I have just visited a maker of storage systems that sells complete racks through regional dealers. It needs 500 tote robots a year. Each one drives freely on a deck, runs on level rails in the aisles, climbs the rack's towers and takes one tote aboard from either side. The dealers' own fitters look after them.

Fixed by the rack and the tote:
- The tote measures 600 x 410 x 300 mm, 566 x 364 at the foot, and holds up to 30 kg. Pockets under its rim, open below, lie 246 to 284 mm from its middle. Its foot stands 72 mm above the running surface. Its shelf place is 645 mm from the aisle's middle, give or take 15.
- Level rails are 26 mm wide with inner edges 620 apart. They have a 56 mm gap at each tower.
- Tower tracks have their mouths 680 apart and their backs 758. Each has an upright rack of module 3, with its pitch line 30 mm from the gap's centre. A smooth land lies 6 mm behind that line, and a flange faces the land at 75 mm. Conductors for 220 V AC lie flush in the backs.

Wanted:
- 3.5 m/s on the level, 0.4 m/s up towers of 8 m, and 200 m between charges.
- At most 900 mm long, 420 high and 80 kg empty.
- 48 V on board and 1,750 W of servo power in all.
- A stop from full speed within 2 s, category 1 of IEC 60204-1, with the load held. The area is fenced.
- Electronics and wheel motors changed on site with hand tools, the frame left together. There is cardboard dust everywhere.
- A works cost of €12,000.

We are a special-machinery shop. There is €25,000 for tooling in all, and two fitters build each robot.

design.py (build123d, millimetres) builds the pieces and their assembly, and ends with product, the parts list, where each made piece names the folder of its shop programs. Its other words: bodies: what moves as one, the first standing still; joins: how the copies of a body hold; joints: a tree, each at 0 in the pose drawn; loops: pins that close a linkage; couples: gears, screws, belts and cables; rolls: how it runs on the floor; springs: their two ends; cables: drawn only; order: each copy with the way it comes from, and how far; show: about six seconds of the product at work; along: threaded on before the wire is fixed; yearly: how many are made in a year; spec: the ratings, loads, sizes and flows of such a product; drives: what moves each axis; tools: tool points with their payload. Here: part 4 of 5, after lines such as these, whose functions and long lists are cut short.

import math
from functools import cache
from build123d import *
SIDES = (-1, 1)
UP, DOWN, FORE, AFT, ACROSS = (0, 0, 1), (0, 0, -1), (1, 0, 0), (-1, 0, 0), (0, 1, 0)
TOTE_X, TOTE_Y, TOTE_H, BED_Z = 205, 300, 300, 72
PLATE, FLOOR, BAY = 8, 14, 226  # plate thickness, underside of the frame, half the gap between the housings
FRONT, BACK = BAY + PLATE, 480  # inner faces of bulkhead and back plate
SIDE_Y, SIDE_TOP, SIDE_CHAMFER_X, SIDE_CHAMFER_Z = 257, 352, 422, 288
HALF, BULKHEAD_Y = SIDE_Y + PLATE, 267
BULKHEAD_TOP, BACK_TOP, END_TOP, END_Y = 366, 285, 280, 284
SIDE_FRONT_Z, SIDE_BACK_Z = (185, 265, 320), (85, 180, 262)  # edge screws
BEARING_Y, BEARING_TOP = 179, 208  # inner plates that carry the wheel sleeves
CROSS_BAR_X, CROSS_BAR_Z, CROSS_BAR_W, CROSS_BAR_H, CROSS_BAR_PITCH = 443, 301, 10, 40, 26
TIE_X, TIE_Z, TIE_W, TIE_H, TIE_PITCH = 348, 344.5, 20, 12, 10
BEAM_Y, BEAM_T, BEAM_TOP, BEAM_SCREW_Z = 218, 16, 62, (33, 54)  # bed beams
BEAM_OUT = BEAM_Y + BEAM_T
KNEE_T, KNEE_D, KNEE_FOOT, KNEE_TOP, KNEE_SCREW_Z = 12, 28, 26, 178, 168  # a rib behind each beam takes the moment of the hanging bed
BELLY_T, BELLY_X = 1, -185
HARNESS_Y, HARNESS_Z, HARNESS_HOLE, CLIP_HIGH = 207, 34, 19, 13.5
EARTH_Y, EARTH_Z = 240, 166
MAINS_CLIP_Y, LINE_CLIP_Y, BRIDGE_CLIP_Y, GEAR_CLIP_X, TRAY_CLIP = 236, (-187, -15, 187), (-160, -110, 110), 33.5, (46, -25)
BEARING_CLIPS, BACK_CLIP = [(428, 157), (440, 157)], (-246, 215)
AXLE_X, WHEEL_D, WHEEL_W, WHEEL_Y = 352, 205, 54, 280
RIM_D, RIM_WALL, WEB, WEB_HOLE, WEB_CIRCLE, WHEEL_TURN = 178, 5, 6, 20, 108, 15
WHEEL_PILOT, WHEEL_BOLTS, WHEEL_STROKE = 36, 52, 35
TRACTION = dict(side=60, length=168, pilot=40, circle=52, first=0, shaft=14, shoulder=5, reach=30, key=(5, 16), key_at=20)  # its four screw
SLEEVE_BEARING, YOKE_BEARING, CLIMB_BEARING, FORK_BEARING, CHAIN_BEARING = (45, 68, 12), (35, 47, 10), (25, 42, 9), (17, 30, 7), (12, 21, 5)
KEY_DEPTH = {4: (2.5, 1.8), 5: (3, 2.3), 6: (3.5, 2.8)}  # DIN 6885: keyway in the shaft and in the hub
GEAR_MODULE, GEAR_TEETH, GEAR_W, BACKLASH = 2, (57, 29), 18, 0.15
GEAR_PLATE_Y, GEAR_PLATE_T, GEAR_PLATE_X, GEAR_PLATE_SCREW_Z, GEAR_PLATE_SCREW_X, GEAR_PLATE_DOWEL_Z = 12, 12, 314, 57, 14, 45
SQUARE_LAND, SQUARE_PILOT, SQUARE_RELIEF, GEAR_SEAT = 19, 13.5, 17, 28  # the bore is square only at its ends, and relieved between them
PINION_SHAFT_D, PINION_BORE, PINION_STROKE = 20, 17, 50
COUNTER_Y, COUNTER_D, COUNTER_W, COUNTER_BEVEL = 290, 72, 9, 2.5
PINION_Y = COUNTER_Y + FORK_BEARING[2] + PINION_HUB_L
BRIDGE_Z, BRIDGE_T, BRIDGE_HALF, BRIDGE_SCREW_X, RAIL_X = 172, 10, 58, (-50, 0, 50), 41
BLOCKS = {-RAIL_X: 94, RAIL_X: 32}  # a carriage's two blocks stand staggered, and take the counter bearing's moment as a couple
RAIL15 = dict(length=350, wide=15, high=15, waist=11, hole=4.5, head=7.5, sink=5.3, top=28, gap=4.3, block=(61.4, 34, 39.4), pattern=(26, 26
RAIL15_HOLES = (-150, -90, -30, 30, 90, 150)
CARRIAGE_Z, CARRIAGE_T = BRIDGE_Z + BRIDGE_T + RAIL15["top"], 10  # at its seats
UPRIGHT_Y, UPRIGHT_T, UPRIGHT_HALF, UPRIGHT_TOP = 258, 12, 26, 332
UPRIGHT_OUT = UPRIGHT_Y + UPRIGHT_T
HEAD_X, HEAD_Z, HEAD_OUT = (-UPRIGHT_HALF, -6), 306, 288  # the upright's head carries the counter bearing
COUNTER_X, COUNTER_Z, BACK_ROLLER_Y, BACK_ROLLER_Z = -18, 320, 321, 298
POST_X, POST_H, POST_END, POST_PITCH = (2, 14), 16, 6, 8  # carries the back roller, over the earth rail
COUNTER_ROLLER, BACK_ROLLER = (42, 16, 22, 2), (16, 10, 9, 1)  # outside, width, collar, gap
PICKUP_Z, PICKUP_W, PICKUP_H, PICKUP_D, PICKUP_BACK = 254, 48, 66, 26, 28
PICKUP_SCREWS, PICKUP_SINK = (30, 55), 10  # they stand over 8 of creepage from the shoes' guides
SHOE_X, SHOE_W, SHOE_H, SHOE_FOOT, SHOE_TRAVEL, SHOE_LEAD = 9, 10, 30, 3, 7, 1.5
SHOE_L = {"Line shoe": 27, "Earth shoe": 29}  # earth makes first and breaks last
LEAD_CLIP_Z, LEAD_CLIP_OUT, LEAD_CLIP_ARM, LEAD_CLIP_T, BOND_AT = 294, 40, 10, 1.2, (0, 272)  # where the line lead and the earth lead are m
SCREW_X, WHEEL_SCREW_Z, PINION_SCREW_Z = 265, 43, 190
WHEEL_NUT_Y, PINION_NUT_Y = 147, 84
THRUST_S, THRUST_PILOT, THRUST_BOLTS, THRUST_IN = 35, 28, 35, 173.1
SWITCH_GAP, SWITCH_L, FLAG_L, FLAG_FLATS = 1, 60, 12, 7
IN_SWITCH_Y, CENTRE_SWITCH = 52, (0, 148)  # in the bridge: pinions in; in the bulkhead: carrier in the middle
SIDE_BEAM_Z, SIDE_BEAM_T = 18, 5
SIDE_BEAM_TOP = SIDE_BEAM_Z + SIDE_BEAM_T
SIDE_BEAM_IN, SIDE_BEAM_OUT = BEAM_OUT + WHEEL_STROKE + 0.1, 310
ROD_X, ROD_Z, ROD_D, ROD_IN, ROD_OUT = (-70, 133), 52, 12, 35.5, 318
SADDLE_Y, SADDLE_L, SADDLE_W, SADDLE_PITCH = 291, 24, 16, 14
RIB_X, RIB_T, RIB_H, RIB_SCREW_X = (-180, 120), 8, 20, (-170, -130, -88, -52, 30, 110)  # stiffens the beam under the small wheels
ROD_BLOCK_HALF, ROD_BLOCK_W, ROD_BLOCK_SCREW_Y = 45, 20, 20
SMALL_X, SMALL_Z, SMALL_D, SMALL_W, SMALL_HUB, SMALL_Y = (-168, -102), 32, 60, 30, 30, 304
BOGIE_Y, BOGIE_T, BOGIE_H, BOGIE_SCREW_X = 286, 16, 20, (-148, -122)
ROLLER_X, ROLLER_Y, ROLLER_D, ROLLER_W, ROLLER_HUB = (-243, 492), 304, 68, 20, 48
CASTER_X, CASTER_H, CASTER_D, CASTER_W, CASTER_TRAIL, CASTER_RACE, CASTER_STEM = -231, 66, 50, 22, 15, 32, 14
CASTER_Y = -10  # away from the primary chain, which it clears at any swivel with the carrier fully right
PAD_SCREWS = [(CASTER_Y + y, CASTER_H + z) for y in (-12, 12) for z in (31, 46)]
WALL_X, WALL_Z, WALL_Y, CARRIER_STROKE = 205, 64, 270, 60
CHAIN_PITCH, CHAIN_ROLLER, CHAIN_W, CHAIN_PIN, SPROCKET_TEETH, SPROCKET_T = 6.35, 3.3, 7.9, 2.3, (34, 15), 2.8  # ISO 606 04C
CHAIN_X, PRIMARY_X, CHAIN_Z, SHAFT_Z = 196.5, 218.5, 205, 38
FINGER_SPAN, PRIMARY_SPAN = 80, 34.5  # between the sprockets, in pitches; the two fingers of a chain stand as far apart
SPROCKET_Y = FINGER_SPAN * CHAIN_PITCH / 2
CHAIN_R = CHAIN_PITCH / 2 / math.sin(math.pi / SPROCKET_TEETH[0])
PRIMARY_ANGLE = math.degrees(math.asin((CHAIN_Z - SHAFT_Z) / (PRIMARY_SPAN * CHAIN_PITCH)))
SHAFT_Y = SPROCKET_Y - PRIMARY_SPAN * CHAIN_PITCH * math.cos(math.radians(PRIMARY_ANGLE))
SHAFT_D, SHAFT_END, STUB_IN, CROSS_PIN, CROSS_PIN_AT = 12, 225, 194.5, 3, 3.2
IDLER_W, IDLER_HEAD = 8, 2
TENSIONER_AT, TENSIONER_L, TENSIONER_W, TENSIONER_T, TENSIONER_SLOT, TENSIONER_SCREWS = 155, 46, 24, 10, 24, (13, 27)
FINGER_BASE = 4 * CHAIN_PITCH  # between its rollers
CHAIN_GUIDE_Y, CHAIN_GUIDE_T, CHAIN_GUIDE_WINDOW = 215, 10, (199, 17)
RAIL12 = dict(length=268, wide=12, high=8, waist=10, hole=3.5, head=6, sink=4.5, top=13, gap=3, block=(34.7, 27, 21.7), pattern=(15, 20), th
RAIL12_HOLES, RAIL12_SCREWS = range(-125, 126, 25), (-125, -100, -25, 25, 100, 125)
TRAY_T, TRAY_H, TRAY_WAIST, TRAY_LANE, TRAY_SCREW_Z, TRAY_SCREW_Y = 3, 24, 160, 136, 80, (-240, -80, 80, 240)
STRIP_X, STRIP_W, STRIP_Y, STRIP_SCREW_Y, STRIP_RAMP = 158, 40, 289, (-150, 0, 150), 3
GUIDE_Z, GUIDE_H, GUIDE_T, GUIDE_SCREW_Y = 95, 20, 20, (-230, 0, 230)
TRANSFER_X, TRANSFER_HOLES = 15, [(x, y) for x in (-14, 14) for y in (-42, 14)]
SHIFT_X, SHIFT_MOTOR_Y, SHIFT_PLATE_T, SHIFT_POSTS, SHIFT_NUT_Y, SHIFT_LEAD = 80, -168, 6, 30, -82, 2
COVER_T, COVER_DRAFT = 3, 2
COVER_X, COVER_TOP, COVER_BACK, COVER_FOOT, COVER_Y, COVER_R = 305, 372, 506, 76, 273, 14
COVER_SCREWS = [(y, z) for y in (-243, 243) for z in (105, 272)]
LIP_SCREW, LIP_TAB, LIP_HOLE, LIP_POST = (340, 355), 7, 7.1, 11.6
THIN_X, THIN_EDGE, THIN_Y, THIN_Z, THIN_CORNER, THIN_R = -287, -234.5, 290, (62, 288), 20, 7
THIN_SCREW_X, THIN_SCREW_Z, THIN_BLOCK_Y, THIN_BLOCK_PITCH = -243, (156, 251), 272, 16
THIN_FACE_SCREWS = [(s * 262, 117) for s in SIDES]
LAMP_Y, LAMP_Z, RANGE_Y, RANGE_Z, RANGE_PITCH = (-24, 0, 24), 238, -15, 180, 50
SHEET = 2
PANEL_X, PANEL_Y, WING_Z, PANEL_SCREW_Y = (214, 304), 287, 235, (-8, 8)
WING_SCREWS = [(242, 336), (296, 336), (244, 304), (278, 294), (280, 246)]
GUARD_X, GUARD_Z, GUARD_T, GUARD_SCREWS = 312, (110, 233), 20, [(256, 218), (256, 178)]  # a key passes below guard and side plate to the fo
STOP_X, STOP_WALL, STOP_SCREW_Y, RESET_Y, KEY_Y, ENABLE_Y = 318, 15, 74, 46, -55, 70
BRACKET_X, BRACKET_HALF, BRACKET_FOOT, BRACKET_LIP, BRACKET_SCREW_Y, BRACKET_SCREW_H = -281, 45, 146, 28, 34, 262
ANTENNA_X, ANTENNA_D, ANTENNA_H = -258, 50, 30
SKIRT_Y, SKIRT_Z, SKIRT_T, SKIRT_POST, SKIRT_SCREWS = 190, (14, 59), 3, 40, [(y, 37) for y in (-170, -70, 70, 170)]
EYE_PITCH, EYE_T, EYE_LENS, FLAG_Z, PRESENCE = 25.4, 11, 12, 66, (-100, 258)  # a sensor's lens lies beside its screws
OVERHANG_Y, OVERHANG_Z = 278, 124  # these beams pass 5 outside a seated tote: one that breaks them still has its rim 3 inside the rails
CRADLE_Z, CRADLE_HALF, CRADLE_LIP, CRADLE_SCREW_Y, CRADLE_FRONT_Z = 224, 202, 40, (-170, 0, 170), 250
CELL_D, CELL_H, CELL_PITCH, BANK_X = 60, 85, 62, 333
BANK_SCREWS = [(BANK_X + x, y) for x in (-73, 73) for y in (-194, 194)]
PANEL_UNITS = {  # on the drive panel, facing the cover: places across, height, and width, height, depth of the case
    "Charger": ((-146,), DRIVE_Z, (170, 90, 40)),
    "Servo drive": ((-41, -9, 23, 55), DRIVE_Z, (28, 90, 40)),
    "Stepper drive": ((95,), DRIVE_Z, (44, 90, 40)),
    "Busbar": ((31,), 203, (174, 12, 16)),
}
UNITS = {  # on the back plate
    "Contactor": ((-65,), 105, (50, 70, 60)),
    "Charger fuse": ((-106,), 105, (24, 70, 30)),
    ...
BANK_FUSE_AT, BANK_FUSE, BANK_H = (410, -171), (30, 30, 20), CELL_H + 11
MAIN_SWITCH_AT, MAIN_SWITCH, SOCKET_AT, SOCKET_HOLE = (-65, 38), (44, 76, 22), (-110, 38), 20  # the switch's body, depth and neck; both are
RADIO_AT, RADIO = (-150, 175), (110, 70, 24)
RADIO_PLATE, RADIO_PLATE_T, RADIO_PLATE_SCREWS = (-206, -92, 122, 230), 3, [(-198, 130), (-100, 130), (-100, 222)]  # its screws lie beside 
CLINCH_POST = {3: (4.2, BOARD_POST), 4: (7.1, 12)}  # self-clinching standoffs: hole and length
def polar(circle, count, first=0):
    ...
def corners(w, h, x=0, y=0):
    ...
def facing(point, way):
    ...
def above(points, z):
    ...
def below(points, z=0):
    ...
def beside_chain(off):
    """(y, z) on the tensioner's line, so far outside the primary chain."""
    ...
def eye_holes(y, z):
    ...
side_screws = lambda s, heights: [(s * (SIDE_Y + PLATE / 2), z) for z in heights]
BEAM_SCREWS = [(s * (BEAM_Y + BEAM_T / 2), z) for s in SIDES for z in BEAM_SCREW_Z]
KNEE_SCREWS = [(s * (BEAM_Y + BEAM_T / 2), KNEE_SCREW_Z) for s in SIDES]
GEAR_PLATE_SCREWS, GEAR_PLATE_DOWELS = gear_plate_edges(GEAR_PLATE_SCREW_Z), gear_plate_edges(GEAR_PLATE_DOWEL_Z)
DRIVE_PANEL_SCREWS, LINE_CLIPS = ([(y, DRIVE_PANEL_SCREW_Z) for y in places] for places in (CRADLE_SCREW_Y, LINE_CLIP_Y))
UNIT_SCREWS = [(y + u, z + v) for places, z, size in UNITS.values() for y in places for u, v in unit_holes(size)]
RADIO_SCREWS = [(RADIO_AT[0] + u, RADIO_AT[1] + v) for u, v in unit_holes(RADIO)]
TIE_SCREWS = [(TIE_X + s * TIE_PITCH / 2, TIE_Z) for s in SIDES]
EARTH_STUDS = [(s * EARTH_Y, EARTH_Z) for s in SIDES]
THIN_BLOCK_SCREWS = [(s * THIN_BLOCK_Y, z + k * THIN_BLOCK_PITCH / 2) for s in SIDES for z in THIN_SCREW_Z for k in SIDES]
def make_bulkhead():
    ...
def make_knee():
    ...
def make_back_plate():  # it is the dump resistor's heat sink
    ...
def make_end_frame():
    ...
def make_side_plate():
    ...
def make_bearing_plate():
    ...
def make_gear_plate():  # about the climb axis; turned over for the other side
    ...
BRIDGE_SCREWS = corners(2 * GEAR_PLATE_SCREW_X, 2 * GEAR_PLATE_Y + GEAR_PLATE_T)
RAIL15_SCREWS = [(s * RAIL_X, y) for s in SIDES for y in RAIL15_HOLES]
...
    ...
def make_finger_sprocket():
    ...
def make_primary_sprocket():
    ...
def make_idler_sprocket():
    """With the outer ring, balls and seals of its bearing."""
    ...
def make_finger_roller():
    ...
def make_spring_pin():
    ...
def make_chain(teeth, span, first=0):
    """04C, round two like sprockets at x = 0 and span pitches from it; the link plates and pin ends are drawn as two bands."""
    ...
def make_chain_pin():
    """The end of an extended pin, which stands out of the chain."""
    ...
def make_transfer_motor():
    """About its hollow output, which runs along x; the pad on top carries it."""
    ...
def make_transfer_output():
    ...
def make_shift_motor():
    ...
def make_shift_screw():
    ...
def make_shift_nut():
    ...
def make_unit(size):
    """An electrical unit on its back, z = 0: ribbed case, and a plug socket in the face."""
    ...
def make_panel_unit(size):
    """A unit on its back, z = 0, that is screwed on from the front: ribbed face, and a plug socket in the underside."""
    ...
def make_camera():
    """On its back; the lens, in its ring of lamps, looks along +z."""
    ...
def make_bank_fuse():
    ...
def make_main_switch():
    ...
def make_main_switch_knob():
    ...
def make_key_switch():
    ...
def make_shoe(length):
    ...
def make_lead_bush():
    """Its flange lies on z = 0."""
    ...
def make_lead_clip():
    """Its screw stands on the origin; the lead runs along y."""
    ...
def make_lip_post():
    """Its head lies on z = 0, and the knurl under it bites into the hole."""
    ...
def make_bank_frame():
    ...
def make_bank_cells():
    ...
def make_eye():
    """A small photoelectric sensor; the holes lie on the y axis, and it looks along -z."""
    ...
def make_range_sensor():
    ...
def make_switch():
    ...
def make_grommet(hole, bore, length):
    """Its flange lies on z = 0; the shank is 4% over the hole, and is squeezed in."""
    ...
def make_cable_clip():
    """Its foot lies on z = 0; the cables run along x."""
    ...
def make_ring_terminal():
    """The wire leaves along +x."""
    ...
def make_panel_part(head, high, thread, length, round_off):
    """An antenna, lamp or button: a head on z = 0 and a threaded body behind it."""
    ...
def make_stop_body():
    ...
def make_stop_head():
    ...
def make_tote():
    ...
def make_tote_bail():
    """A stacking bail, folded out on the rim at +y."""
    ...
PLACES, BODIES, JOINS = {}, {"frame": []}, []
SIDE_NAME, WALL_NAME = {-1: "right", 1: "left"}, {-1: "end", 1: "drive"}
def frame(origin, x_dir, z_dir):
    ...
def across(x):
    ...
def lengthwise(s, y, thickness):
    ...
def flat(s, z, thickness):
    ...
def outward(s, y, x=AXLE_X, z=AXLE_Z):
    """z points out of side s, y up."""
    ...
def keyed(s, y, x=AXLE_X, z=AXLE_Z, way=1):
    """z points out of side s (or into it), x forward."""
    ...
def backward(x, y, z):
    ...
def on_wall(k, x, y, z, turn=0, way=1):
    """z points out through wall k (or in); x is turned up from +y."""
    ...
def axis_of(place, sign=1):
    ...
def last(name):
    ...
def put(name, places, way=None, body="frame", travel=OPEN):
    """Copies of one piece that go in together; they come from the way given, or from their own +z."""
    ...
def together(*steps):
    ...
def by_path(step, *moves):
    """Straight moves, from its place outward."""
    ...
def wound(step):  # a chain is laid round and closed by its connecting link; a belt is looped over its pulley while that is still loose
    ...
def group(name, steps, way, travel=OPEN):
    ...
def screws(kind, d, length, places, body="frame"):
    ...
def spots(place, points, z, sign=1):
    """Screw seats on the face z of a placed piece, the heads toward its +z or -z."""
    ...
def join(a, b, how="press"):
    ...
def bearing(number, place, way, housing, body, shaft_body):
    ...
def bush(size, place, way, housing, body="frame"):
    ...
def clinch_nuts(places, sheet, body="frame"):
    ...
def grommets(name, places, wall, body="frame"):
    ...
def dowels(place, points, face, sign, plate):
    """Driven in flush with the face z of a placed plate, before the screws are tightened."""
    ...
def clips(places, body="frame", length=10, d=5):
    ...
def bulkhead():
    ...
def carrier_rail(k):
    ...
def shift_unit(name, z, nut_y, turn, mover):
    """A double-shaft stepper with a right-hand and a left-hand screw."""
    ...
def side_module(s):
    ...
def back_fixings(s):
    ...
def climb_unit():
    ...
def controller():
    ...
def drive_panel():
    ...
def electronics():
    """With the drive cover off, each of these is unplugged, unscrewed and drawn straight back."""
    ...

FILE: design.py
EARTH_LUGS = [backward(BACK - 4.7 - 0.8 * n, s * EARTH_Y, EARTH_Z) * Rot(0, 0, turn) for s, n, turn in ((1, 0, -90), (-1, 0, -90), (-1, 1, 180))]


def earth_studs():
    """The anodising is masked under both studs."""
    nuts = lambda heights: put("Nut M5", [backward(BACK - high, *at) for high, at in zip(heights, EARTH_STUDS)], travel=14)
    return [screws("cap", 5, 20, spots(across(BACK), EARTH_STUDS, PLATE)), nuts((0, 0)), put("Ring terminal", EARTH_LUGS[:2], travel=14), put("Ring terminal", EARTH_LUGS[2], travel=14), nuts((6.3, 5.5))]


def back_unit():
    plate = across(BACK)
    switch, socket = spots(plate, [MAIN_SWITCH_AT], 0)[0], spots(plate, [SOCKET_AT], PLATE)[0]
    steps = [put("Back plate", plate), *[put(name, [backward(BACK, y, z) for y in places]) for name, (places, z, _) in UNITS.items()],
             screws("cap", 4, 16, spots(plate, UNIT_SCREWS, PLATE)), *clips([backward(BACK, *BACK_CLIP) * Rot(0, 0, 90)]),
             put("Main switch body", switch, AFT), put("Main switch nut", switch * Pos(0, 0, PLATE)), put("Main switch knob", switch, body="main switch"),
             put("Service socket", socket), put("Service socket nut", spots(plate, [SOCKET_AT], 0, -1)),
             *group("climb unit", climb_unit(), AFT), dowels(plate, GEAR_PLATE_DOWELS, PLATE, 1, "Back plate"), screws("cap", 5, 16, spots(plate, GEAR_PLATE_SCREWS, PLATE))]
    return [*group("back unit", steps, (0, 1, 0)), *back_fixings(-1)]


def bridge():
    place, top = Pos(AXLE_X, 0, BRIDGE_Z), BRIDGE_T + RAIL15["high"] - RAIL15["sink"]
    steps = [put("Rail bridge", place)]
    for x, y in BLOCKS.items():
        rail = place * Pos(x, 0, BRIDGE_T) * Rot(0, 0, 90)
        steps.append(together(put("Carriage rail", rail), *[put("Carriage block", rail * Pos(s * y, 0, 0), body=SIDE_NAME[s] + " carriage") for s in SIDES]))
    hidden, switches = [(x, y) for x, y in RAIL15_SCREWS if abs(abs(y) - BLOCKS[x]) < RAIL15["block"][0] / 2], [(0, s * IN_SWITCH_Y) for s in SIDES]
    steps += [screws("cap", 4, 16, spots(place, [p for p in RAIL15_SCREWS if p not in hidden], top)),
              {**screws("cap", 4, 16, spots(place, hidden, top)), "aside": {f"Carriage block-{k + 1}": [0, SIDES[k % 2] * 40, 0] for k in range(4)}},
              put("Inductive switch", spots(place, switches, CARRIAGE_Z - SWITCH_GAP - BRIDGE_Z)), put("Thin nut M8", spots(place, switches, BRIDGE_TOP)), put("Thin nut M8", spots(place, switches, 0, -1)),
              *clips([place * frame((BRIDGE_HALF, y, BRIDGE_T / 2), ACROSS, FORE) for y in BRIDGE_CLIP_Y])]
    return [*group("bridge", steps, UP), screws("cap", 5, 20, spots(place, BRIDGE_SCREWS, BRIDGE_TOP)),
            *[screws("cap", 5, 16, spots(keyed(s, 0, z=BRIDGE_Z + BRIDGE_T / 2), [(x, 0) for x in BRIDGE_SCREW_X], BEARING_Y + PLATE)) for s in SIDES]]


def thrust_units(s):
    steps, face = [], BEARING_Y + PLATE
    for z, rotor in ((WHEEL_SCREW_Z, "wheel screws"), (PINION_SCREW_Z, "pinion screws")):
        place = outward(s, 0, SCREW_X, z)
        steps += [together(put("Thrust housing", place), put("Thrust sleeve", place, body=rotor)), screws("cap", 3, 16, spots(place, polar(THRUST_BOLTS, 4, 45), face + 9))]
    return steps


def knees():
    return [*[put("Knee", lengthwise(s, BEAM_Y + (BEAM_T - KNEE_T) / 2, KNEE_T), (0, s, 0)) for s in SIDES], screws("sunk", 5, 16, spots(across(BAY), KNEE_SCREWS, 0, -1))]


SHOES = dict(zip(SHOE_L, (AXLE_X - SHOE_X, AXLE_X + SHOE_X)))


def bond_stud(s, high):
    """On the upright's inner face, where the anodising is masked; x points to the tote."""
    return frame((AXLE_X + BOND_AT[0], s * (UPRIGHT_Y - high), BOND_AT[1]), AFT, (0, -s, 0))


def bond_lugs(s):
    """From the earth shoe, and on to the frame."""
    return [bond_stud(s, 4.7 + 0.8 * n) * Rot(0, 0, s * turn) for n, turn in enumerate((-135, -90))]


def carriage(s):
    side, out, inside = SIDE_NAME[s], (0, s, 0), (0, -s, 0)
    body, face, top = side + " carriage", UPRIGHT_OUT + PICKUP_BACK, CARRIAGE_Z + CARRIAGE_T
    pickup, mirrored = outward(s, face, z=PICKUP_Z), lambda points: [(x, s * y) for x, y in points]
    holder = [put("Pickup holder", pickup, body=body)]
    for name, x in SHOES.items():
        holder += [put(name, outward(s, face + SHOE_TRAVEL, x, PICKUP_Z), inside, f"{side} {name.lower()}"), put("Shoe spring", outward(s, face, x, PICKUP_Z), inside, body)]
    holder.append(put("Pickup back", outward(s, UPRIGHT_OUT, z=PICKUP_Z), inside, body))
    upright, roller = "Left upright" if s > 0 else "Upright", back_roller_place(s)
    inner_face = lambda points, high=0: [frame((AXLE_X + x, s * (UPRIGHT_Y - high), z), FORE, inside) for x, z in points]
    steps = [put("Carriage", flat(s, CARRIAGE_Z, CARRIAGE_T), body=body), put(upright, outward(s, UPRIGHT_Y, z=0), UP, body),
             screws("button", 5, 20, below(mirrored([(AXLE_X + x, UPRIGHT_Y + UPRIGHT_T / 2) for x in UPRIGHT_SCREW_X]), CARRIAGE_Z), body),
             grommets("Lead bush", inner_face([(k * SHOE_X, PICKUP_Z) for k in SIDES]), upright, body),
             put("Roller post", keyed(s, UPRIGHT_OUT, AXLE_X + sum(POST_X) / 2, BACK_ROLLER_Z), body=body), screws("button", 4, 20, inner_face(POST_SCREWS), body),
             together(put("Back roller stud", roller, body=body), put("Back roller ring", roller, body=side + " back roller")),
             screws("set", 5, 25, [bond_stud(s, 25 - UPRIGHT_T)], body), put("Nut M5", bond_stud(s, 0), body=body, travel=14),
             *[put("Ring terminal", lug, body=body, travel=14) for lug in bond_lugs(s)], put("Nut M5", bond_stud(s, 6.3), body=body, travel=14),
             *group(side + " pickup", holder, out), screws("cap", 3, 50, spots(pickup, corners(*PICKUP_SCREWS), PICKUP_D - PICKUP_SINK), body),
             put(f"Standoff M4x{LEAD_CLIP_OUT}", inner_face([LEAD_CLIP_AT]), body=body), put("Lead clip", inner_face([LEAD_CLIP_AT], LEAD_CLIP_OUT), body=body),
             screws("button", 4, 8, inner_face([LEAD_CLIP_AT], LEAD_CLIP_OUT + 2 * LEAD_CLIP_T), body)]
    return [*group(body + " unit", steps, UP), screws("button", 4, 14, above(mirrored(BLOCK_SCREWS), top), body),
            screws("button", 4, 16, above(mirrored(nut_block_screws(PINION_NUT_Y)), top), body), screws("button", 5, 20, above(mirrored(CARRIAGE_SCREWS), top), body)]


def counter_bearing_place(s):
    return outward(s, HEAD_OUT, AXLE_X + COUNTER_X, COUNTER_Z)


def back_roller_place(s):
    return facing((AXLE_X + POST_X[1], s * BACK_ROLLER_Y, BACK_ROLLER_Z), FORE)


def side_spots(s, points, y):
    return [facing((x, s * y, z), (0, s, 0)) for x, z in points]


def housing():
    floor, stop = CRADLE_Z + SHEET, Pos(STOP_X, 0, STOP_Z + SHEET)
    cradle = [put("Cradle", Location()), clinch_nuts(below(BANK_SCREWS, CRADLE_Z), "Cradle"), clinch_nuts(spots(across(CRADLE_BACK), DRIVE_PANEL_SCREWS, -SHEET, -1), "Cradle")]
    bar = [put("Cross bar", Pos(CROSS_BAR_X, 0, CROSS_BAR_Z)), *clips([frame((CRADLE_BACK, s * MAINS_CLIP_Y, CROSS_BAR_Z), UP, AFT) for s in SIDES])]
    fuse = Pos(*BANK_FUSE_AT, floor + BANK_H)
    steps = [*group("cradle with nuts", cradle, UP), screws("button", 4, 8, spots(across(FRONT), [(y, CRADLE_FRONT_Z) for y in CRADLE_SCREW_Y], SHEET)),
             *group("cross bar with clips", bar, UP), *drive_panel(),
             together(put("Bank frame", Pos(BANK_X, 0, floor)), put("Bank cells", Pos(BANK_X, 0, floor))),
             screws("button", 4, 10, above(BANK_SCREWS, floor + 4)), put("Bank fuse", fuse), screws("cap", 5, 20, [fuse * Pos(0, 0, BANK_FUSE[2] - 6)])]
    for s in SIDES:
        counter, side = counter_bearing_place(s), SIDE_NAME[s]
        plate = [put("Side plate", lengthwise(s, SIDE_Y, PLATE)), put("Lip post", side_spots(s, [LIP_SCREW], SIDE_Y), (0, -s, 0))]
        join("Lip post", "Side plate")
        steps += [*group(side + " side plate", plate, (0, s, 0)), screws("sunk", 4, 16, spots(across(BAY), side_screws(s, SIDE_FRONT_Z), 0, -1)),
                  screws("cap", 4, 16, spots(across(BACK), side_screws(s, SIDE_BACK_Z), PLATE)),
                  screws("button", 5, 16, side_spots(s, [(CROSS_BAR_X, CROSS_BAR_Z + k * CROSS_BAR_PITCH / 2) for k in SIDES], HALF)),
                  together(put("Counter bearing stud", counter, body=side + " carriage"), put("Counter bearing ring", counter, body=side + " counter bearing"))]
    panel = [put("Stop panel", Pos(0, 0, STOP_Z)), together(put("Stop button body", stop), put("Stop button head", stop, body="stop button")), put("Stop button nut", facing((STOP_X, 0, STOP_Z), DOWN)),
             put("Reset button", stop * Pos(0, RESET_Y, 0)), put("Key switch", stop * Pos(0, KEY_Y, 0)), put("Enabling socket", stop * Pos(0, ENABLE_Y, 0)),
             put("Thin nut M12", below([(STOP_X, y) for y in (RESET_Y, KEY_Y, ENABLE_Y)], STOP_Z))]
    return [*steps, by_path(put("Tie bar", Pos(TIE_X, 0, TIE_Z)), (10, 0, 0), (0, 0, 100)), *[screws("button", 4, 16, side_spots(s, TIE_SCREWS, HALF)) for s in SIDES],
            *group("stop unit", panel, UP), screws("button", 4, 12, above([(TIE_X, s * STOP_SCREW_Y) for s in SIDES], STOP_Z + SHEET))]


SHAFT_TURN = PRIMARY_ANGLE + 1.5 * 360 / SPROCKET_TEETH[1]  # the cross pins lie so that the chains' rollers meet the sprockets' gaps
STUB_TURN = 11.5 * 360 / SPROCKET_TEETH[0]


def pinned(name, place, way, body, shaft):
    steps = [put(name, place, way, body), put("Spring pin", place * facing((10, 0, CROSS_PIN_AT), FORE), body=body, travel=24)]
    join("Spring pin", shaft)
    join("Spring pin", name)
    return steps


def idler(k):
    at, turner = lambda x: on_wall(k, x, -SPROCKET_Y, CHAIN_Z, STUB_TURN), WALL_NAME[k] + " idler"
    steps = [put("Idler pin", at(0), body="carrier"), together(put("Idler sprocket", at(CHAIN_X), body=turner), put("Idler inner ring", at(CHAIN_X - IDLER_W / 2), body="carrier")),
             put("Idler spacer", at(CHAIN_X + IDLER_W / 2), body="carrier")]
    return [*group(turner + " unit", steps, (-k, 0, 0)), put("Washer M6", at(WALL_X + PLATE), body="carrier"), screws("button", 6, 20, [at(WALL_X + PLATE + 1.6)], "carrier")]


FINGERS = {-1: "trailing", 1: "leading"}  # as the tote goes out to the left


def finger_place(k, s):
    """Parked upright over the sprockets, the two fingers of a chain hold the tote between them."""
    return frame((k * CHAIN_X, s * SPROCKET_Y, CHAIN_Z + CHAIN_R), (k, 0, 0), UP)


def finger_rollers(k, s):
    return [finger_place(k, s) * facing((WALL_X - CHAIN_X, n * FINGER_BASE / 2, 0), FORE) for n in SIDES]


def carrier_wall(k):
    name, wall, out, inside = WALL_NAME[k], across(k * WALL_X), (k, 0, 0), (-k, 0, 0)
    title, turner = name.capitalize() + " wall", name + " sprocket"
    steps = [put(title, wall, body="carrier")]
    for (y, z), shaft in zip(WALL_SEATS, (turner, "long shaft")):
        steps += [bearing("F6801", on_wall(k, WALL_FACES[0], y, z), inside, title, "carrier", shaft), bearing("F6801", on_wall(k, WALL_FACES[1], y, z, way=-1), out, title, "carrier", shaft)]
    JOINS.extend([ring, "Long shaft-1", "press"] for ring in BODIES["long shaft"][-2:])  # a push fit, held by the pinned sprockets
    steps.append(put("Drive stub", on_wall(k, 0, *WALL_SEATS[0], STUB_TURN), body=turner))
    JOINS.extend([ring, last("Drive stub"), "press"] for ring in BODIES[turner][:2])
    steps += [*pinned("Finger sprocket", on_wall(k, CHAIN_X, *WALL_SEATS[0], STUB_TURN), inside, turner, "Drive stub"), *idler(k)]
    for s, role in FINGERS.items():
        body, rollers = f"{name} {role} finger", finger_rollers(k, s)
        finger = [put("Finger", finger_place(k, s), body=body), put("Finger pin", [place * Pos(0, 0, -4) for place in rollers], body=body)]
        JOINS.extend([pin, last("Finger"), "press"] for pin in finger[1]["put"])
        finger += [put("Finger roller", place, body=f"{body} roller {n}") for n, place in enumerate(rollers, 1)]
        steps += [{"group": body + " unit", "steps": finger}, by_path({"put": [f"@{body} unit"]}, (0, -s * 60, 0), (-k * 40, 0, 0))]  # into the track, then along it
    guide, sides = on_wall(k, WALL_X, 0, CHAIN_Z, way=-1), [(y, TRAY_SCREW_Z) for y in TRAY_SCREW_Y]
    steps += [put("Chain guide", guide, body="carrier"), screws("button", 4, 16, [on_wall(k, WALL_X - CHAIN_GUIDE_T, y, z, way=-1) for y, z in CHAIN_GUIDE_SCREWS], "carrier"),
              wound(together(put("Finger chain", frame((k * CHAIN_X, -SPROCKET_Y, CHAIN_Z), ACROSS, FORE), body="carrier"),
                             *[put("Chain pin", finger_place(k, s) * facing((0, 0, 0), AFT), body=f"{name} {role} finger") for s, role in FINGERS.items()]))]
    shim = [put("Tray shim", on_wall(k, TRAY_SIDE[k], 0, TRAY_SCREW_Z), body="carrier")] if k < 0 else []
    return [*shim, *group(name + " wall unit", steps, out), screws("button", 4, 10, [on_wall(k, TRAY_SIDE[k] - TRAY_T, y, z, way=-1) for y, z in sides], "carrier")]


def carrier():
    tray_top, output, lug = WALL_Z + TRAY_T, on_wall(1, TRANSFER_X, SHAFT_Y, SHAFT_Z, SHAFT_TURN), frame((SHIFT_X, SHIFT_NUT_Y + PLATE, SHAFT_Z), FORE, (0, -1, 0))
    nut, motor = lug * Pos(0, 0, PLATE), keyed(1, SHIFT_MOTOR_Y, SHIFT_X, SHAFT_Z)
    drive = [put("Long shaft", on_wall(1, 0, SHAFT_Y, SHAFT_Z, SHAFT_TURN), body="long shaft"),
             put("Key 4x20", output * frame((SHAFT_D / 2 - KEY_DEPTH[4][0], 0, 0), UP, FORE), body="long shaft"),
             together(put("Transfer motor", Pos(TRANSFER_X, SHAFT_Y, SHAFT_Z), FORE, "carrier"), put("Transfer output", output, body="long shaft"))]
    stepper = [put("Shift motor plate", motor), together(put("Shift motor", motor, (0, -1, 0)), put("Shift screw", motor, body="carrier screw")), screws("cap", 3, 10, spots(motor, corners(31, 31), SHIFT_PLATE_T))]
    shift = [put("Shift lug", lug, body="carrier"), put("Shift nut", nut, body="carrier"), screws("cap", 3, 10, spots(nut, polar(16, 4), 3.5), "carrier"), *group("carrier stepper", stepper, (0, -1, 0))]
    steps = [put("Tray", Pos(0, 0, WALL_Z), body="carrier"), clinch_nuts(below(STRIP_SCREWS, WALL_Z), "Tray", "carrier"),
             clinch_nuts(above([TRAY_CLIP], tray_top), "Tray", "carrier"), *clips([frame((*TRAY_CLIP, WALL_Z), ACROSS, DOWN)], "carrier", 8, 4),
             *group("transfer drive", drive, DOWN), *group("carrier shift unit", shift, DOWN), screws("button", 4, 10, above(TRAY_SUNK, tray_top), "carrier"),
             put("Wear strip", [Pos(k * STRIP_X, 0, tray_top) for k in SIDES], body="carrier"), screws("sunk", 4, 10, above(STRIP_SCREWS, BED_Z), "carrier")]
    for k in SIDES:
        steps += carrier_wall(k)
        steps += [*pinned("Primary sprocket", on_wall(k, PRIMARY_X, *WALL_SEATS[0], STUB_TURN), None, WALL_NAME[k] + " sprocket", "Drive stub"),
                  *pinned("Primary sprocket", on_wall(k, PRIMARY_X, *WALL_SEATS[1], SHAFT_TURN), None, "long shaft", "Long shaft"),
                  wound(put("Primary chain", on_wall(1, k * PRIMARY_X, SHAFT_Y, SHAFT_Z, PRIMARY_ANGLE), body="carrier")),
                  put("Tensioner", on_wall(k, WALL_X + PLATE, *beside_chain(0), PRIMARY_ANGLE - 90), body="carrier"),
                  screws("button", 4, 16, [on_wall(k, WALL_X + PLATE + TENSIONER_T, y, z) for y, z in WALL_TENSIONER_SCREWS], "carrier"),
                  put("Tote guide", Pos(k * WALL_X, 0, GUIDE_Z) * Rot(0, 0, k * 90), (-k, 0, 0), "carrier", 40),
                  screws("button", 5, 20, [facing((k * (WALL_X + PLATE), y, z), (k, 0, 0)) for y, z in GUIDE_SCREWS], "carrier")]
    return [*group("carrier unit", steps, AFT), wall_screws(1)]


def wall_screws(k):
    return {**screws("cap", 3, 8, [facing((k * (WALL_X + 3), y, z), (-k, 0, 0)) for y, z in WALL_BLOCK_SCREWS], "carrier"), "travel": 60}


def bed():
    steps = []
    for x in ROD_X:
        member = [put("Cross member", Pos(x, 0, FLOOR)), put("Rod block", Pos(x, 0, ROD_Z)), screws("sunk", 5, 20, below([(x, s * ROD_BLOCK_SCREW_Y) for s in SIDES], FLOOR)),
                  *[bush("12x14x10", outward(s, ROD_BLOCK_HALF - 10, x, ROD_Z), (0, s, 0), "Rod block") for s in SIDES]]
        steps.append(member)
    beam = lambda s: [put("Bed beam", lengthwise(s, BEAM_Y, BEAM_T), (0, s, 0)), *[bush("12x14x15", outward(s, BEAM_Y + 0.5, x, ROD_Z), (0, s, 0), "Bed beam") for x in ROD_X]]
    ends = lambda s: screws("sunk", 4, 25, side_spots(s, MEMBER_SCREWS, BEAM_OUT))
    posts = [(SHIFT_X + s * SHIFT_POSTS, SHAFT_Z) for s in SIDES]
    steps = [*beam(-1), put("Standoff M5x50", [keyed(-1, BEAM_Y, x, z, -1) for x, z in posts]), *group("end member", steps[0], (0, 1, 0)), *group("drive member", steps[1], (0, 1, 0)), ends(-1),
             *group("left bed beam", [*beam(1), *clips([keyed(1, BEAM_Y, x, z, -1) for x, z in posts])], (0, 1, 0)), ends(1)]
    return [*group("bed", steps, DOWN), *[by_path(screws("cap", 6, 50, spots(across(FRONT), [p for p in BEAM_SCREWS if p[0] * s > 0], KNEE_D)), (51, 0, 0), (0, s * 12, 0), (0, 0, -120)) for s in SIDES],
            screws("cap", 5, 16, side_spots(1, posts, SHIFT_MOTOR_Y + SHIFT_PLATE_T))]


def eye(name, place, turned=False):
    """It looks past what it is screwed to or, turned over, away from it."""
    body = place * Pos(0, 0, EYE_T) * Rot(180, 0, 0) if turned else place
    return [put(name, body, axis_of(place)), screws("cap", 3, 16, spots(place, eye_holes(0, 0), EYE_T))]


def end_unit():
    plate, caster = across(-FRONT), Pos(CASTER_X, CASTER_Y, CASTER_H)
    lamps = [facing((BRACKET_X, y, LAMP_Z), AFT) for y in LAMP_Y]
    fixings = [(s * BRACKET_SCREW_Y, BRACKET_SCREW_H) for s in SIDES]
    bracket = [put("Lamp bracket", Location()), {**clinch_nuts(spots(plate, fixings, -SHEET, -1), "Lamp bracket"), "travel": 30}, put("Antenna", Pos(ANTENNA_X, 0, END_TOP)), put("Thin nut M12", facing((ANTENNA_X, 0, END_TOP - SHEET), DOWN)),
               put("Amber lamp", lamps[:2]), put("Green lamp", lamps[2]), put("Thin nut M8", [facing((BRACKET_X + SHEET, y, LAMP_Z), FORE) for y in LAMP_Y]),
               put("Range sensor", frame((BRACKET_X + SHEET, RANGE_Y, RANGE_Z), (0, 1, 0), FORE)), screws("button", 4, 8, [facing((BRACKET_X, RANGE_Y, RANGE_Z + s * RANGE_PITCH / 2), AFT) for s in SIDES])]
    foot = across(-FRONT - RADIO_PLATE_T)
    radio = [put("Radio plate", foot), put("Radio", backward(-FRONT - RADIO_PLATE_T, *RADIO_AT)), screws("sunk", 4, 10, spots(foot, RADIO_SCREWS, RADIO_PLATE_T))]
    steps = [put("End frame", plate), *carrier_rail(-1), put("Caster pad", Pos(0, CASTER_Y, CASTER_H), AFT), screws("sunk", 5, 20, spots(plate, PAD_SCREWS, PLATE)),
             together(put("Caster plate", caster, DOWN), put("Caster fork", caster, body="caster fork"), put("Caster wheel", caster * facing((-CASTER_TRAIL, 0, CASTER_AXLE), (0, 1, 0)), body="caster wheel")),
             put("Cover block", [frame((-FRONT, s * THIN_BLOCK_Y, z), (0, s, 0), AFT) for s in SIDES for z in THIN_SCREW_Z]), screws("sunk", 4, 20, spots(plate, THIN_BLOCK_SCREWS, PLATE)),
             *group("radio unit", radio, AFT), screws("button", 4, 10, spots(plate, RADIO_PLATE_SCREWS, -RADIO_PLATE_T, -1)),
             *group("lamp unit", bracket, AFT), screws("sunk", 4, 16, spots(plate, fixings, PLATE)),
             *controller(), grommets("Harness grommet", spots(plate, [(HARNESS_Y, HARNESS_Z)], 0, -1), "End frame"),
             *eye("Photo sensor", frame((-FRONT, *PRESENCE), (0, 1, 0), AFT)), put("Standoff M4x40", spots(plate, SKIRT_SCREWS, 0, -1)), put("Standoff M4x50", spots(plate, THIN_FACE_SCREWS, 0, -1))]
    for s in SIDES:
        steps += eye("Overhang sensor", frame((-FRONT, s * OVERHANG_Y, OVERHANG_Z), (0, s, 0), AFT))
    return [*group("end unit", steps, AFT), screws("cap", 6, 20, spots(plate, BEAM_SCREWS, 0, -1)), wall_screws(-1)]


def roller_places(s):
    """Small wheels and guide rollers: piece, joint, place, width, screw length."""
    return [*[("Small wheel", f"{SIDE_NAME[s]} small wheel {k + 1}", outward(s, SMALL_Y, x, SMALL_Z), SMALL_W, 40) for k, x in enumerate(SMALL_X)],
            *[("Guide roller", f"{SIDE_NAME[s]} guide roller {k + 1}", Pos(x, s * ROLLER_Y, SIDE_BEAM_TOP + 3), ROLLER_W, 30) for k, x in enumerate(ROLLER_X)]]


def side_frame(s):
    body = SIDE_NAME[s] + " side frame"
    under = lambda points: below([(x, s * y) for x, y in points], SIDE_BEAM_Z)
    steps = [put("Side beam", flat(s, SIDE_BEAM_Z, SIDE_BEAM_T), body=body), put("Side rib", Pos(0, s * (SIDE_BEAM_IN + RIB_T / 2), SIDE_BEAM_TOP), body=body), screws("button", 4, 12, under(RIB_SCREWS), body),
             put("Saddle", [outward(s, SADDLE_Y, x, ROD_Z) for x in ROD_X], UP, body),
             put("Guide rod", [outward(s, 0, x, ROD_Z) for x in ROD_X], UP, body), screws("cap", 4, 35, under(SADDLE_SCREWS), body),
             put("Wheel bracket", outward(s, BOGIE_Y, BOGIE_X, SMALL_Z), UP, body), screws("cap", 5, 12, under(BOGIE_SCREWS), body)]
    for name, joint, place, wide, length in roller_places(s):
        steps += [together(put(name + " sleeve", place, body=body), put(name + " hub", place, body=joint), put(name + " tread", place, body=joint)), screws("button", 8, length, [place * Pos(0, 0, wide - 5)], body)]
    steps.append(put("Nut M8", under([(x, ROLLER_Y) for x in ROLLER_X]), body=body))
    return [*group(body + " unit", steps, (0, s, 0)), screws("button", 4, 12, under(nut_block_screws(WHEEL_NUT_Y)), body), screws("button", 5, 12, under(YOKE_SCREWS), body)]

def wheel_and_pinion(s):
    wheel, pinion, place = SIDE_NAME[s] + " wheel", SIDE_NAME[s] + " pinion", outward(s, WHEEL_Y) * Rot(0, 0, WHEEL_TURN)
    counter = SIDE_NAME[s] + " counter wheel"
    runner = [put("Counter wheel", keyed(s, COUNTER_Y), body=counter), bearing(6903, keyed(s, COUNTER_Y), (0, -s, 0), "Counter wheel", counter, pinion)]
    JOINS.append([last("Bearing 6903 inner ring"), f"Pinion shaft-{SIDES.index(s) + 1}", "press"])
    steps = [*group(wheel + " with tyre", [put("Wheel", place, body=wheel), {"put": put("Tyre", place, body=wheel)["put"], "in_place": "poured"}], (0, s, 0)),  # pressed and vulcanised on
             screws("sunk", 5, 12, spots(place, polar(WHEEL_BOLTS, 6, 30), WEB), wheel),
             *group(counter + " with bearing", runner, (0, s, 0)),
             by_path(put("Key 5x18", keyed(s, PINION_KEY_Y) * frame((PINION_BORE / 2 - KEY_DEPTH[5][0], 0, 0), UP, FORE), body=pinion), (KEY_DEPTH[5][0] + 0.1, 0, 0), (0, s * 40, 0)),
             put("Pinion", keyed(s, PINION_Y), body=pinion), put("End washer", keyed(s, PINION_END), body=pinion),
             screws("button", 6, 12, [keyed(s, PINION_END + 2)], pinion)]
    join("Tyre", "Wheel", "overmould")
    return steps


def outside():
    cover = [put("Drive cover", Location()), put("Antenna", facing(CHAMFER_MID, CHAMFER_WAY)), put("Thin nut M12", facing(CHAMFER_MID - CHAMFER_WAY * COVER_T, -CHAMFER_WAY), travel=12)]
    steps = [put("Belly plate", Pos(0, 0, FLOOR - BELLY_T), DOWN), screws("button", 4, 8, below(BELLY_SCREWS, FLOOR - BELLY_T))]
    for s in SIDES:
        steps += [*eye("Photo sensor", keyed(s, BULKHEAD_Y, BAY + PLATE / 2, FLAG_Z), True), put("Wheel guard", lengthwise(s, HALF, GUARD_T), (0, s, 0)), screws("button", 4, 25, side_spots(s, GUARD_SCREWS, HALF + GUARD_T)),
                  put("Standoff M4x20", side_spots(s, WING_SCREWS, HALF))]
    return [*steps, put("Top panel", Location()), screws("button", 4, 8, above([(BAY + PLATE / 2, y) for y in PANEL_SCREW_Y], PANEL_TOP)),
            *[screws("button", 4, 8, side_spots(s, WING_SCREWS, PANEL_Y)) for s in SIDES],
            put("Standoff M4x15", spots(across(BACK), COVER_SCREWS, PLATE)), *group("drive cover unit", cover, COVER_BASE.z_dir), screws("button", 4, 10, spots(across(COVER_BACK), COVER_SCREWS, 0)),
            *[screws("button", 4, 12, side_spots(s, [LIP_SCREW], COVER_Y - 1)) for s in SIDES],
            put("Thin cover", backward(THIN_EDGE, 0, 0)), *[screws("button", 4, 10, side_spots(s, [(THIN_SCREW_X, z) for z in THIN_SCREW_Z], THIN_Y)) for s in SIDES],
            screws("button", 4, 10, spots(across(THIN_X), THIN_FACE_SCREWS, 0, -1)),
            put("Skirt", across(-FRONT - SKIRT_POST - SKIRT_T), AFT), screws("button", 4, 10, spots(across(-FRONT - SKIRT_POST - SKIRT_T), SKIRT_SCREWS, 0, -1))]


ORDER = [*bulkhead(),
         *shift_unit("wheel", WHEEL_SCREW_Z, WHEEL_NUT_Y, 0, "side frame"), *shift_unit("pinion", PINION_SCREW_Z, PINION_NUT_Y, 180, "carriage"), *carrier_rail(1),
         *side_module(-1), *back_unit(), *side_module(1), *back_fixings(1), *earth_studs(), *bridge(),
         *thrust_units(-1), *thrust_units(1), *knees(), *carriage(-1), *carriage(1), *housing(), *electronics(), *carrier(), *bed(), *end_unit(),
         *side_frame(-1), *side_frame(1), *wheel_and_pinion(-1), *wheel_and_pinion(1), *outside(),
         together(put("Tote", Pos(0, 0, BED_Z), body="tote"), put("Tote bail", [Pos(0, 0, BED_Z + TOTE_H) * Rot(0, 0, a) for a in (0, 180)], body="tote"))]


def placed(name, piece):
    return [place * piece for place in PLACES[name]]


if __name__ == "__main__":
    assembly = Compound(children=[
        *placed("Bulkhead", make_bulkhead()),  # Bulkhead
        *placed("Harness grommet", make_grommet(HARNESS_HOLE, 16, PLATE)),  # Harness grommet
        *placed("Inductive switch", make_switch()),  # Inductive switch
        *placed("Stepper bracket", make_stepper_bracket()),  # Stepper bracket
        *placed("Stepper", make_stepper()),  # Stepper
        *placed("Stepper shaft", make_stepper_shaft()),  # Stepper shaft
        *placed("Left-hand ball screw", make_shift_spindle()),  # Left-hand ball screw
        *placed("Left-hand ball nut", make_flange_nut()),  # Left-hand ball nut
        *placed("Left-hand lead screw", make_shift_spindle()),  # Left-hand lead screw
        *placed("Left-hand lead nut", make_flange_nut()),  # Left-hand lead nut
        *placed("Nut block", make_nut_block()),  # Nut block
        *placed("Coupling", make_coupling()),  # Coupling
        *placed("Right-hand ball screw", make_shift_spindle()),  # Right-hand ball screw
        *placed("Right-hand ball nut", make_flange_nut()),  # Right-hand ball nut
        *placed("Right-hand lead screw", make_shift_spindle()),  # Right-hand lead screw
        *placed("Right-hand lead nut", make_flange_nut()),  # Right-hand lead nut
        *placed("Carrier rail", make_rail(RAIL12, RAIL12_HOLES)),  # Carrier rail
        *placed("Carrier block", make_rail_block(RAIL12)),  # Carrier block
        *placed("Bearing plate", make_bearing_plate()),  # Bearing plate
        *placed("Cartridge", make_cartridge()),  # Cartridge
        *placed("Sleeve", make_sleeve()),  # Sleeve
        *placed("Drive key", make_drive_key()),  # Drive key
        *placed("Wheel pulley", make_wheel_pulley()),  # Wheel pulley
        *placed("Traction motor", make_traction_motor()),  # Traction motor
        *placed("Traction output", make_traction_output()),  # Traction output
        *placed("Motor pulley", make_motor_pulley()),  # Motor pulley
        *placed("Pulley spacer", make_ring(TRACTION["shaft"], 20, MOTOR_PULLEY_IN - BEARING_Y - TRACTION["shoulder"])),  # Pulley spacer
        *placed("Pulley washer", make_ring(5.5, 18, 2)),  # Pulley washer
        *placed("Belt", make_belt()),  # Belt
        *placed("Yoke", make_yoke()),  # Yoke
        *placed("Axle", make_axle()),  # Axle
        *placed("Fork", make_fork()),  # Fork
        *placed("Pinion shaft", make_pinion_shaft()),  # Pinion shaft
        *placed("Back plate", make_back_plate()),  # Back plate
        *placed("Charger", make_panel_unit(PANEL_UNITS["Charger"][2])),  # Charger
        *placed("Servo drive", make_panel_unit(PANEL_UNITS["Servo drive"][2])),  # Servo drive
        *placed("Stepper drive", make_panel_unit(PANEL_UNITS["Stepper drive"][2])),  # Stepper drive
        *placed("Contactor", make_unit(UNITS["Contactor"][2])),  # Contactor
        *placed("Busbar", make_panel_unit(PANEL_UNITS["Busbar"][2])),  # Busbar
        *placed("Charger fuse", make_unit(UNITS["Charger fuse"][2])),  # Charger fuse
        *placed("Stop receiver", make_unit(UNITS["Stop receiver"][2])),  # Stop receiver
        *placed("Main switch body", make_main_switch()),  # Main switch body
        *placed("Main switch nut", make_nut(MAIN_SWITCH[2], 26, 5)),  # Main switch nut
        *placed("Main switch knob", make_main_switch_knob()),  # Main switch knob
        *placed("Service socket", make_panel_part(26, 6, SOCKET_HOLE, 25, 1.5)),  # Service socket
        *placed("Service socket nut", make_nut(SOCKET_HOLE, 24, 4)),  # Service socket nut
        *placed("Dowel", make_pull_dowel()),  # Dowel
        *placed("Converter", make_unit(UNITS["Converter"][2])),  # Converter
        *placed("Bank fuse", make_bank_fuse()),  # Bank fuse
        *placed("Converter fuse", make_unit(UNITS["Converter fuse"][2])),  # Converter fuse
        *placed("Mains fuse", make_unit(UNITS["Mains fuse"][2])),  # Mains fuse
        *placed("Dump resistor", make_unit(UNITS["Dump resistor"][2])),  # Dump resistor
        *placed("Safety board", make_safety_board()),  # Safety board
        *placed("Cross shaft", make_cross_shaft()),  # Cross shaft
        *placed("Climb gear", make_climb_gear()),  # Climb gear
        *placed("Spacer ring", make_ring(GEAR_SEAT, 31, GEAR_PLATE_Y - GEAR_W / 2)),  # Spacer ring
        *placed("Gear plate", make_gear_plate()),  # Gear plate
        *placed("Climb motor", make_climb_motor()),  # Climb motor
        *placed("Climb output", make_climb_output()),  # Climb output
        *placed("Motor gear", make_motor_gear()),  # Motor gear
        *placed("Ring terminal", make_ring_terminal()),  # Ring terminal
        *placed("Rail bridge", make_rail_bridge()),  # Rail bridge
        *placed("Carriage rail", make_rail(RAIL15, RAIL15_HOLES)),  # Carriage rail
        *placed("Carriage block", make_rail_block(RAIL15)),  # Carriage block
        *placed("Thrust housing", make_thrust_housing()),  # Thrust housing
        *placed("Thrust sleeve", make_thrust_sleeve()),  # Thrust sleeve
        *placed("Knee", make_knee()),  # Knee
        *placed("Pickup holder", make_pickup_holder()),  # Pickup holder
        *placed("Line shoe", make_shoe(SHOE_L["Line shoe"])),  # Line shoe
        *placed("Earth shoe", make_shoe(SHOE_L["Earth shoe"])),  # Earth shoe
        *placed("Shoe spring", make_shoe_spring()),  # Shoe spring
        *placed("Pickup back", make_pickup_back()),  # Pickup back
        *placed("Carriage", make_carriage()),  # Carriage
        *placed("Upright", make_upright()),  # Upright
        *placed("Left upright", make_left_upright()),  # Left upright
        *placed("Lead bush", make_lead_bush()),  # Lead bush
        *placed("Lead clip", make_lead_clip()),  # Lead clip
        *placed("Roller post", make_roller_post()),  # Roller post
        *placed("Counter bearing stud", make_roller_stud(10, 11, *COUNTER_ROLLER[1:])),  # Counter bearing stud
        *placed("Counter bearing ring", make_roller_ring(10, *COUNTER_ROLLER)),  # Counter bearing ring
        *placed("Cradle", make_cradle()),  # Cradle
        *placed("Cross bar", make_cross_bar()),  # Cross bar
        *placed("Drive panel", make_drive_panel()),  # Drive panel
        *placed("Bank frame", make_bank_frame()),  # Bank frame
        *placed("Bank cells", make_bank_cells()),  # Bank cells
        *placed("Side plate", make_side_plate()),  # Side plate
        *placed("Lip post", make_lip_post()),  # Lip post
        *placed("Back roller stud", make_roller_stud(6, 8, *BACK_ROLLER[1:])),  # Back roller stud
        *placed("Back roller ring", make_roller_ring(6, *BACK_ROLLER)),  # Back roller ring
        *placed("Stop panel", make_stop_panel()),  # Stop panel
        *placed("Stop button body", make_stop_body()),  # Stop button body
        *placed("Stop button head", make_stop_head()),  # Stop button head
        *placed("Stop button nut", make_nut(22, 26, 5)),  # Stop button nut
        *placed("Reset button", make_panel_part(15, 4, 12, 18, 1.5)),  # Reset button
        *placed("Key switch", make_key_switch()),  # Key switch
        *placed("Enabling socket", make_panel_part(16, 12, 12, 14, 1.5)),  # Enabling socket
        *placed("Tie bar", make_tie_bar()),  # Tie bar
        *placed("Long shaft", make_long_shaft()),  # Long shaft
        *placed("Transfer motor", make_transfer_motor()),  # Transfer motor
        *placed("Transfer output", make_transfer_output()),  # Transfer output
        *placed("Shift motor plate", make_shift_motor_plate()),  # Shift motor plate
        *placed("Shift motor", make_shift_motor()),  # Shift motor
        *placed("Shift screw", make_shift_screw()),  # Shift screw
        *placed("Shift lug", make_shift_lug()),  # Shift lug
        *placed("Shift nut", make_shift_nut()),  # Shift nut
        *placed("Tray", make_tray()),  # Tray
        *placed("Tray shim", make_tray_shim()),  # Tray shim
        *placed("Wear strip", make_wear_strip()),  # Wear strip
        *placed("End wall", make_end_wall()),  # End wall
        *placed("Drive stub", make_drive_stub()),  # Drive stub
        *placed("Finger sprocket", make_finger_sprocket()),  # Finger sprocket
        *placed("Spring pin", make_spring_pin()),  # Spring pin
        *placed("Idler pin", make_idler_pin()),  # Idler pin
        *placed("Idler sprocket", make_idler_sprocket()),  # Idler sprocket
        *placed("Idler inner ring", make_ring(SHAFT_D, 17, IDLER_W)),  # Idler inner ring
        *placed("Idler spacer", make_ring(12.1, 18, WALL_X - CHAIN_X - IDLER_W / 2)),  # Idler spacer
        *placed("Finger", make_finger()),  # Finger
        *placed("Finger pin", make_dowel(4, 8)),  # Finger pin
        *placed("Finger roller", make_finger_roller()),  # Finger roller
        *placed("Finger chain", make_chain(SPROCKET_TEETH[0], FINGER_SPAN, 0.5)),  # Finger chain
        *placed("Chain pin", make_chain_pin()),  # Chain pin
        *placed("Chain guide", make_chain_guide()),  # Chain guide
        *placed("Primary sprocket", make_primary_sprocket()),  # Primary sprocket
        *placed("Primary chain", make_chain(SPROCKET_TEETH[1], PRIMARY_SPAN)),  # Primary chain
        *placed("Tensioner", make_tensioner()),  # Tensioner
        *placed("Tote guide", make_tote_guide()),  # Tote guide
        *placed("Drive wall", make_drive_wall()),  # Drive wall
        *placed("Cross member", make_cross_member()),  # Cross member
        *placed("Rod block", make_rod_block()),  # Rod block
        *placed("Bed beam", make_bed_beam()),  # Bed beam
        *placed("Cable clip", make_cable_clip()),  # Cable clip
        *placed("Lamp bracket", make_lamp_bracket()),  # Lamp bracket
        *placed("Antenna", make_panel_part(ANTENNA_D, ANTENNA_H, 12, 12, 9)),  # Antenna
        *placed("Amber lamp", make_panel_part(11, 4, 8, 16, 1.5)),  # Amber lamp
        *placed("Green lamp", make_panel_part(11, 4, 8, 16, 1.5)),  # Green lamp
        *placed("Range sensor", make_range_sensor()),  # Range sensor
        *placed("End frame", make_end_frame()),  # End frame
        *placed("Caster pad", make_caster_pad()),  # Caster pad
        *placed("Caster plate", make_caster_plate()),  # Caster plate
        *placed("Caster fork", make_caster_fork()),  # Caster fork
        *placed("Caster wheel", make_caster_wheel()),  # Caster wheel
        *placed("Cover block", make_cover_block()),  # Cover block
        *placed("Radio", make_unit(RADIO)),  # Radio
        *placed("Radio plate", make_radio_plate()),  # Radio plate
        *placed("Controller board", make_controller_board()),  # Controller board
        *placed("Photo sensor", make_eye()),  # Photo sensor
        *placed("Overhang sensor", make_eye()),  # Overhang sensor
        *placed("Side beam", make_side_beam()),  # Side beam
        *placed("Side rib", make_side_rib()),  # Side rib
        *placed("Saddle", make_saddle()),  # Saddle
        *placed("Guide rod", make_guide_rod()),  # Guide rod
        *placed("Wheel bracket", make_wheel_bracket()),  # Wheel bracket
        *placed("Small wheel sleeve", make_roller_sleeve(SMALL_W, 5, 2)),  # Small wheel sleeve
        *placed("Small wheel hub", make_roller_hub(SMALL_W, SMALL_HUB, 5)),  # Small wheel hub
        *placed("Small wheel tread", make_tread(SMALL_D, SMALL_W, SMALL_HUB)),  # Small wheel tread
        *placed("Guide roller sleeve", make_roller_sleeve(ROLLER_W, 5, 3)),  # Guide roller sleeve
        *placed("Guide roller hub", make_roller_hub(ROLLER_W, ROLLER_HUB, 5)),  # Guide roller hub
        *placed("Guide roller tread", make_tread(ROLLER_D, ROLLER_W, ROLLER_HUB)),  # Guide roller tread
        *placed("Wheel", make_wheel()),  # Wheel
        *placed("Tyre", make_tyre()),  # Tyre
        *placed("Counter wheel", make_counter_wheel()),  # Counter wheel
        *placed("Pinion", make_pinion()),  # Pinion
        *placed("End washer", make_ring(6.6, 22, 2)),  # End washer
        *placed("Belly plate", make_belly_plate()),  # Belly plate
        *placed("Camera bracket", make_camera_bracket()),  # Camera bracket
        *placed("Camera", make_camera()),  # Camera
        *placed("Drive cover", make_drive_cover()),  # Drive cover
        *placed("Wheel guard", make_wheel_guard()),  # Wheel guard
        *placed("Top panel", make_top_panel()),  # Top panel
        *placed("Thin cover", make_thin_cover()),  # Thin cover
        *placed("Skirt", make_skirt()),  # Skirt
        *placed("Tote", make_tote()),  # Tote
        *placed("Tote bail", make_tote_bail()),  # Tote bail
        *placed("Bearing 3807 inner ring", make_inner_ring(YOKE_BEARING)),  # Bearing 3807 inner ring
        *placed("Bearing 3807 outer ring", make_outer_ring(YOKE_BEARING)),  # Bearing 3807 outer ring
        *placed("Bearing 6903 inner ring", make_inner_ring(FORK_BEARING)),  # Bearing 6903 inner ring
        *placed("Bearing 6903 outer ring", make_outer_ring(FORK_BEARING)),  # Bearing 6903 outer ring
        *placed("Bearing 6905 inner ring", make_inner_ring(CLIMB_BEARING)),  # Bearing 6905 inner ring
        *placed("Bearing 6905 outer ring", make_outer_ring(CLIMB_BEARING)),  # Bearing 6905 outer ring
        *placed("Bearing 6909 inner ring", make_inner_ring(SLEEVE_BEARING)),  # Bearing 6909 inner ring
        *placed("Bearing 6909 outer ring", make_outer_ring(SLEEVE_BEARING)),  # Bearing 6909 outer ring
        *placed("Bearing F6801 inner ring", make_inner_ring(CHAIN_BEARING)),  # Bearing F6801 inner ring
        *placed("Bearing F6801 outer ring", make_outer_ring(CHAIN_BEARING, BEARING_FLANGE)),  # Bearing F6801 outer ring
        *placed("Bush 12x14x10", make_ring(12, 14, 10)),  # Bush 12x14x10
        *placed("Bush 12x14x15", make_ring(12, 14, 15)),  # Bush 12x14x15
        *placed("Bush 20x23x20", make_ring(20, 23, 20)),  # Bush 20x23x20
        *placed("Bush 35x39x15", make_ring(35, 39, 15)),  # Bush 35x39x15
        *placed("Button screw M3x6", make_button_screw(3, 6)),  # Button screw M3x6
        *placed("Button screw M4x8", make_button_screw(4, 8)),  # Button screw M4x8
        *placed("Button screw M4x10", make_button_screw(4, 10)),  # Button screw M4x10
        *placed("Button screw M4x12", make_button_screw(4, 12)),  # Button screw M4x12
        *placed("Button screw M4x14", make_button_screw(4, 14)),  # Button screw M4x14
        *placed("Button screw M4x16", make_button_screw(4, 16)),  # Button screw M4x16
        *placed("Button screw M4x20", make_button_screw(4, 20)),  # Button screw M4x20
        *placed("Button screw M4x25", make_button_screw(4, 25)),  # Button screw M4x25
        *placed("Button screw M5x10", make_button_screw(5, 10)),  # Button screw M5x10
        *placed("Button screw M5x12", make_button_screw(5, 12)),  # Button screw M5x12
        *placed("Button screw M5x16", make_button_screw(5, 16)),  # Button screw M5x16
        *placed("Button screw M5x20", make_button_screw(5, 20)),  # Button screw M5x20
        *placed("Button screw M6x12", make_button_screw(6, 12)),  # Button screw M6x12
        *placed("Button screw M6x20", make_button_screw(6, 20)),  # Button screw M6x20
        *placed("Button screw M8x30", make_button_screw(8, 30)),  # Button screw M8x30
        *placed("Button screw M8x40", make_button_screw(8, 40)),  # Button screw M8x40
        *placed("Cap screw M3x8", make_cap_screw(3, 8)),  # Cap screw M3x8
        *placed("Cap screw M3x10", make_cap_screw(3, 10)),  # Cap screw M3x10
        *placed("Cap screw M3x16", make_cap_screw(3, 16)),  # Cap screw M3x16
        *placed("Cap screw M3x50", make_cap_screw(3, 50)),  # Cap screw M3x50
        *placed("Cap screw M4x12", make_cap_screw(4, 12)),  # Cap screw M4x12
        *placed("Cap screw M4x16", make_cap_screw(4, 16)),  # Cap screw M4x16
        *placed("Cap screw M4x35", make_cap_screw(4, 35)),  # Cap screw M4x35
        *placed("Cap screw M5x12", make_cap_screw(5, 12)),  # Cap screw M5x12
        *placed("Cap screw M5x16", make_cap_screw(5, 16)),  # Cap screw M5x16
        *placed("Cap screw M5x20", make_cap_screw(5, 20)),  # Cap screw M5x20
        *placed("Cap screw M6x20", make_cap_screw(6, 20)),  # Cap screw M6x20
        *placed("Cap screw M6x50", make_cap_screw(6, 50)),  # Cap screw M6x50
        *placed("Circlip 17", make_circlip(17)),  # Circlip 17
        *placed("Circlip 25", make_circlip(25)),  # Circlip 25
        *placed("Circlip 35", make_spiral_ring(35)),  # Circlip 35
        *placed("Circlip 45", make_circlip(45)),  # Circlip 45
        *placed("Clinch nut M4", make_clinch_nut()),  # Clinch nut M4
        *placed("Clinch standoff M3", make_ring(3, *CLINCH_POST[3])),  # Clinch standoff M3
        *placed("Clinch standoff M4", make_ring(4, *CLINCH_POST[4])),  # Clinch standoff M4
        *placed("Countersunk screw M4x10", make_sunk_screw(4, 10)),  # Countersunk screw M4x10
        *placed("Countersunk screw M4x16", make_sunk_screw(4, 16)),  # Countersunk screw M4x16
        *placed("Countersunk screw M4x20", make_sunk_screw(4, 20)),  # Countersunk screw M4x20
        *placed("Countersunk screw M4x25", make_sunk_screw(4, 25)),  # Countersunk screw M4x25
        *placed("Countersunk screw M5x12", make_sunk_screw(5, 12)),  # Countersunk screw M5x12
        *placed("Countersunk screw M5x16", make_sunk_screw(5, 16)),  # Countersunk screw M5x16
        *placed("Countersunk screw M5x20", make_sunk_screw(5, 20)),  # Countersunk screw M5x20
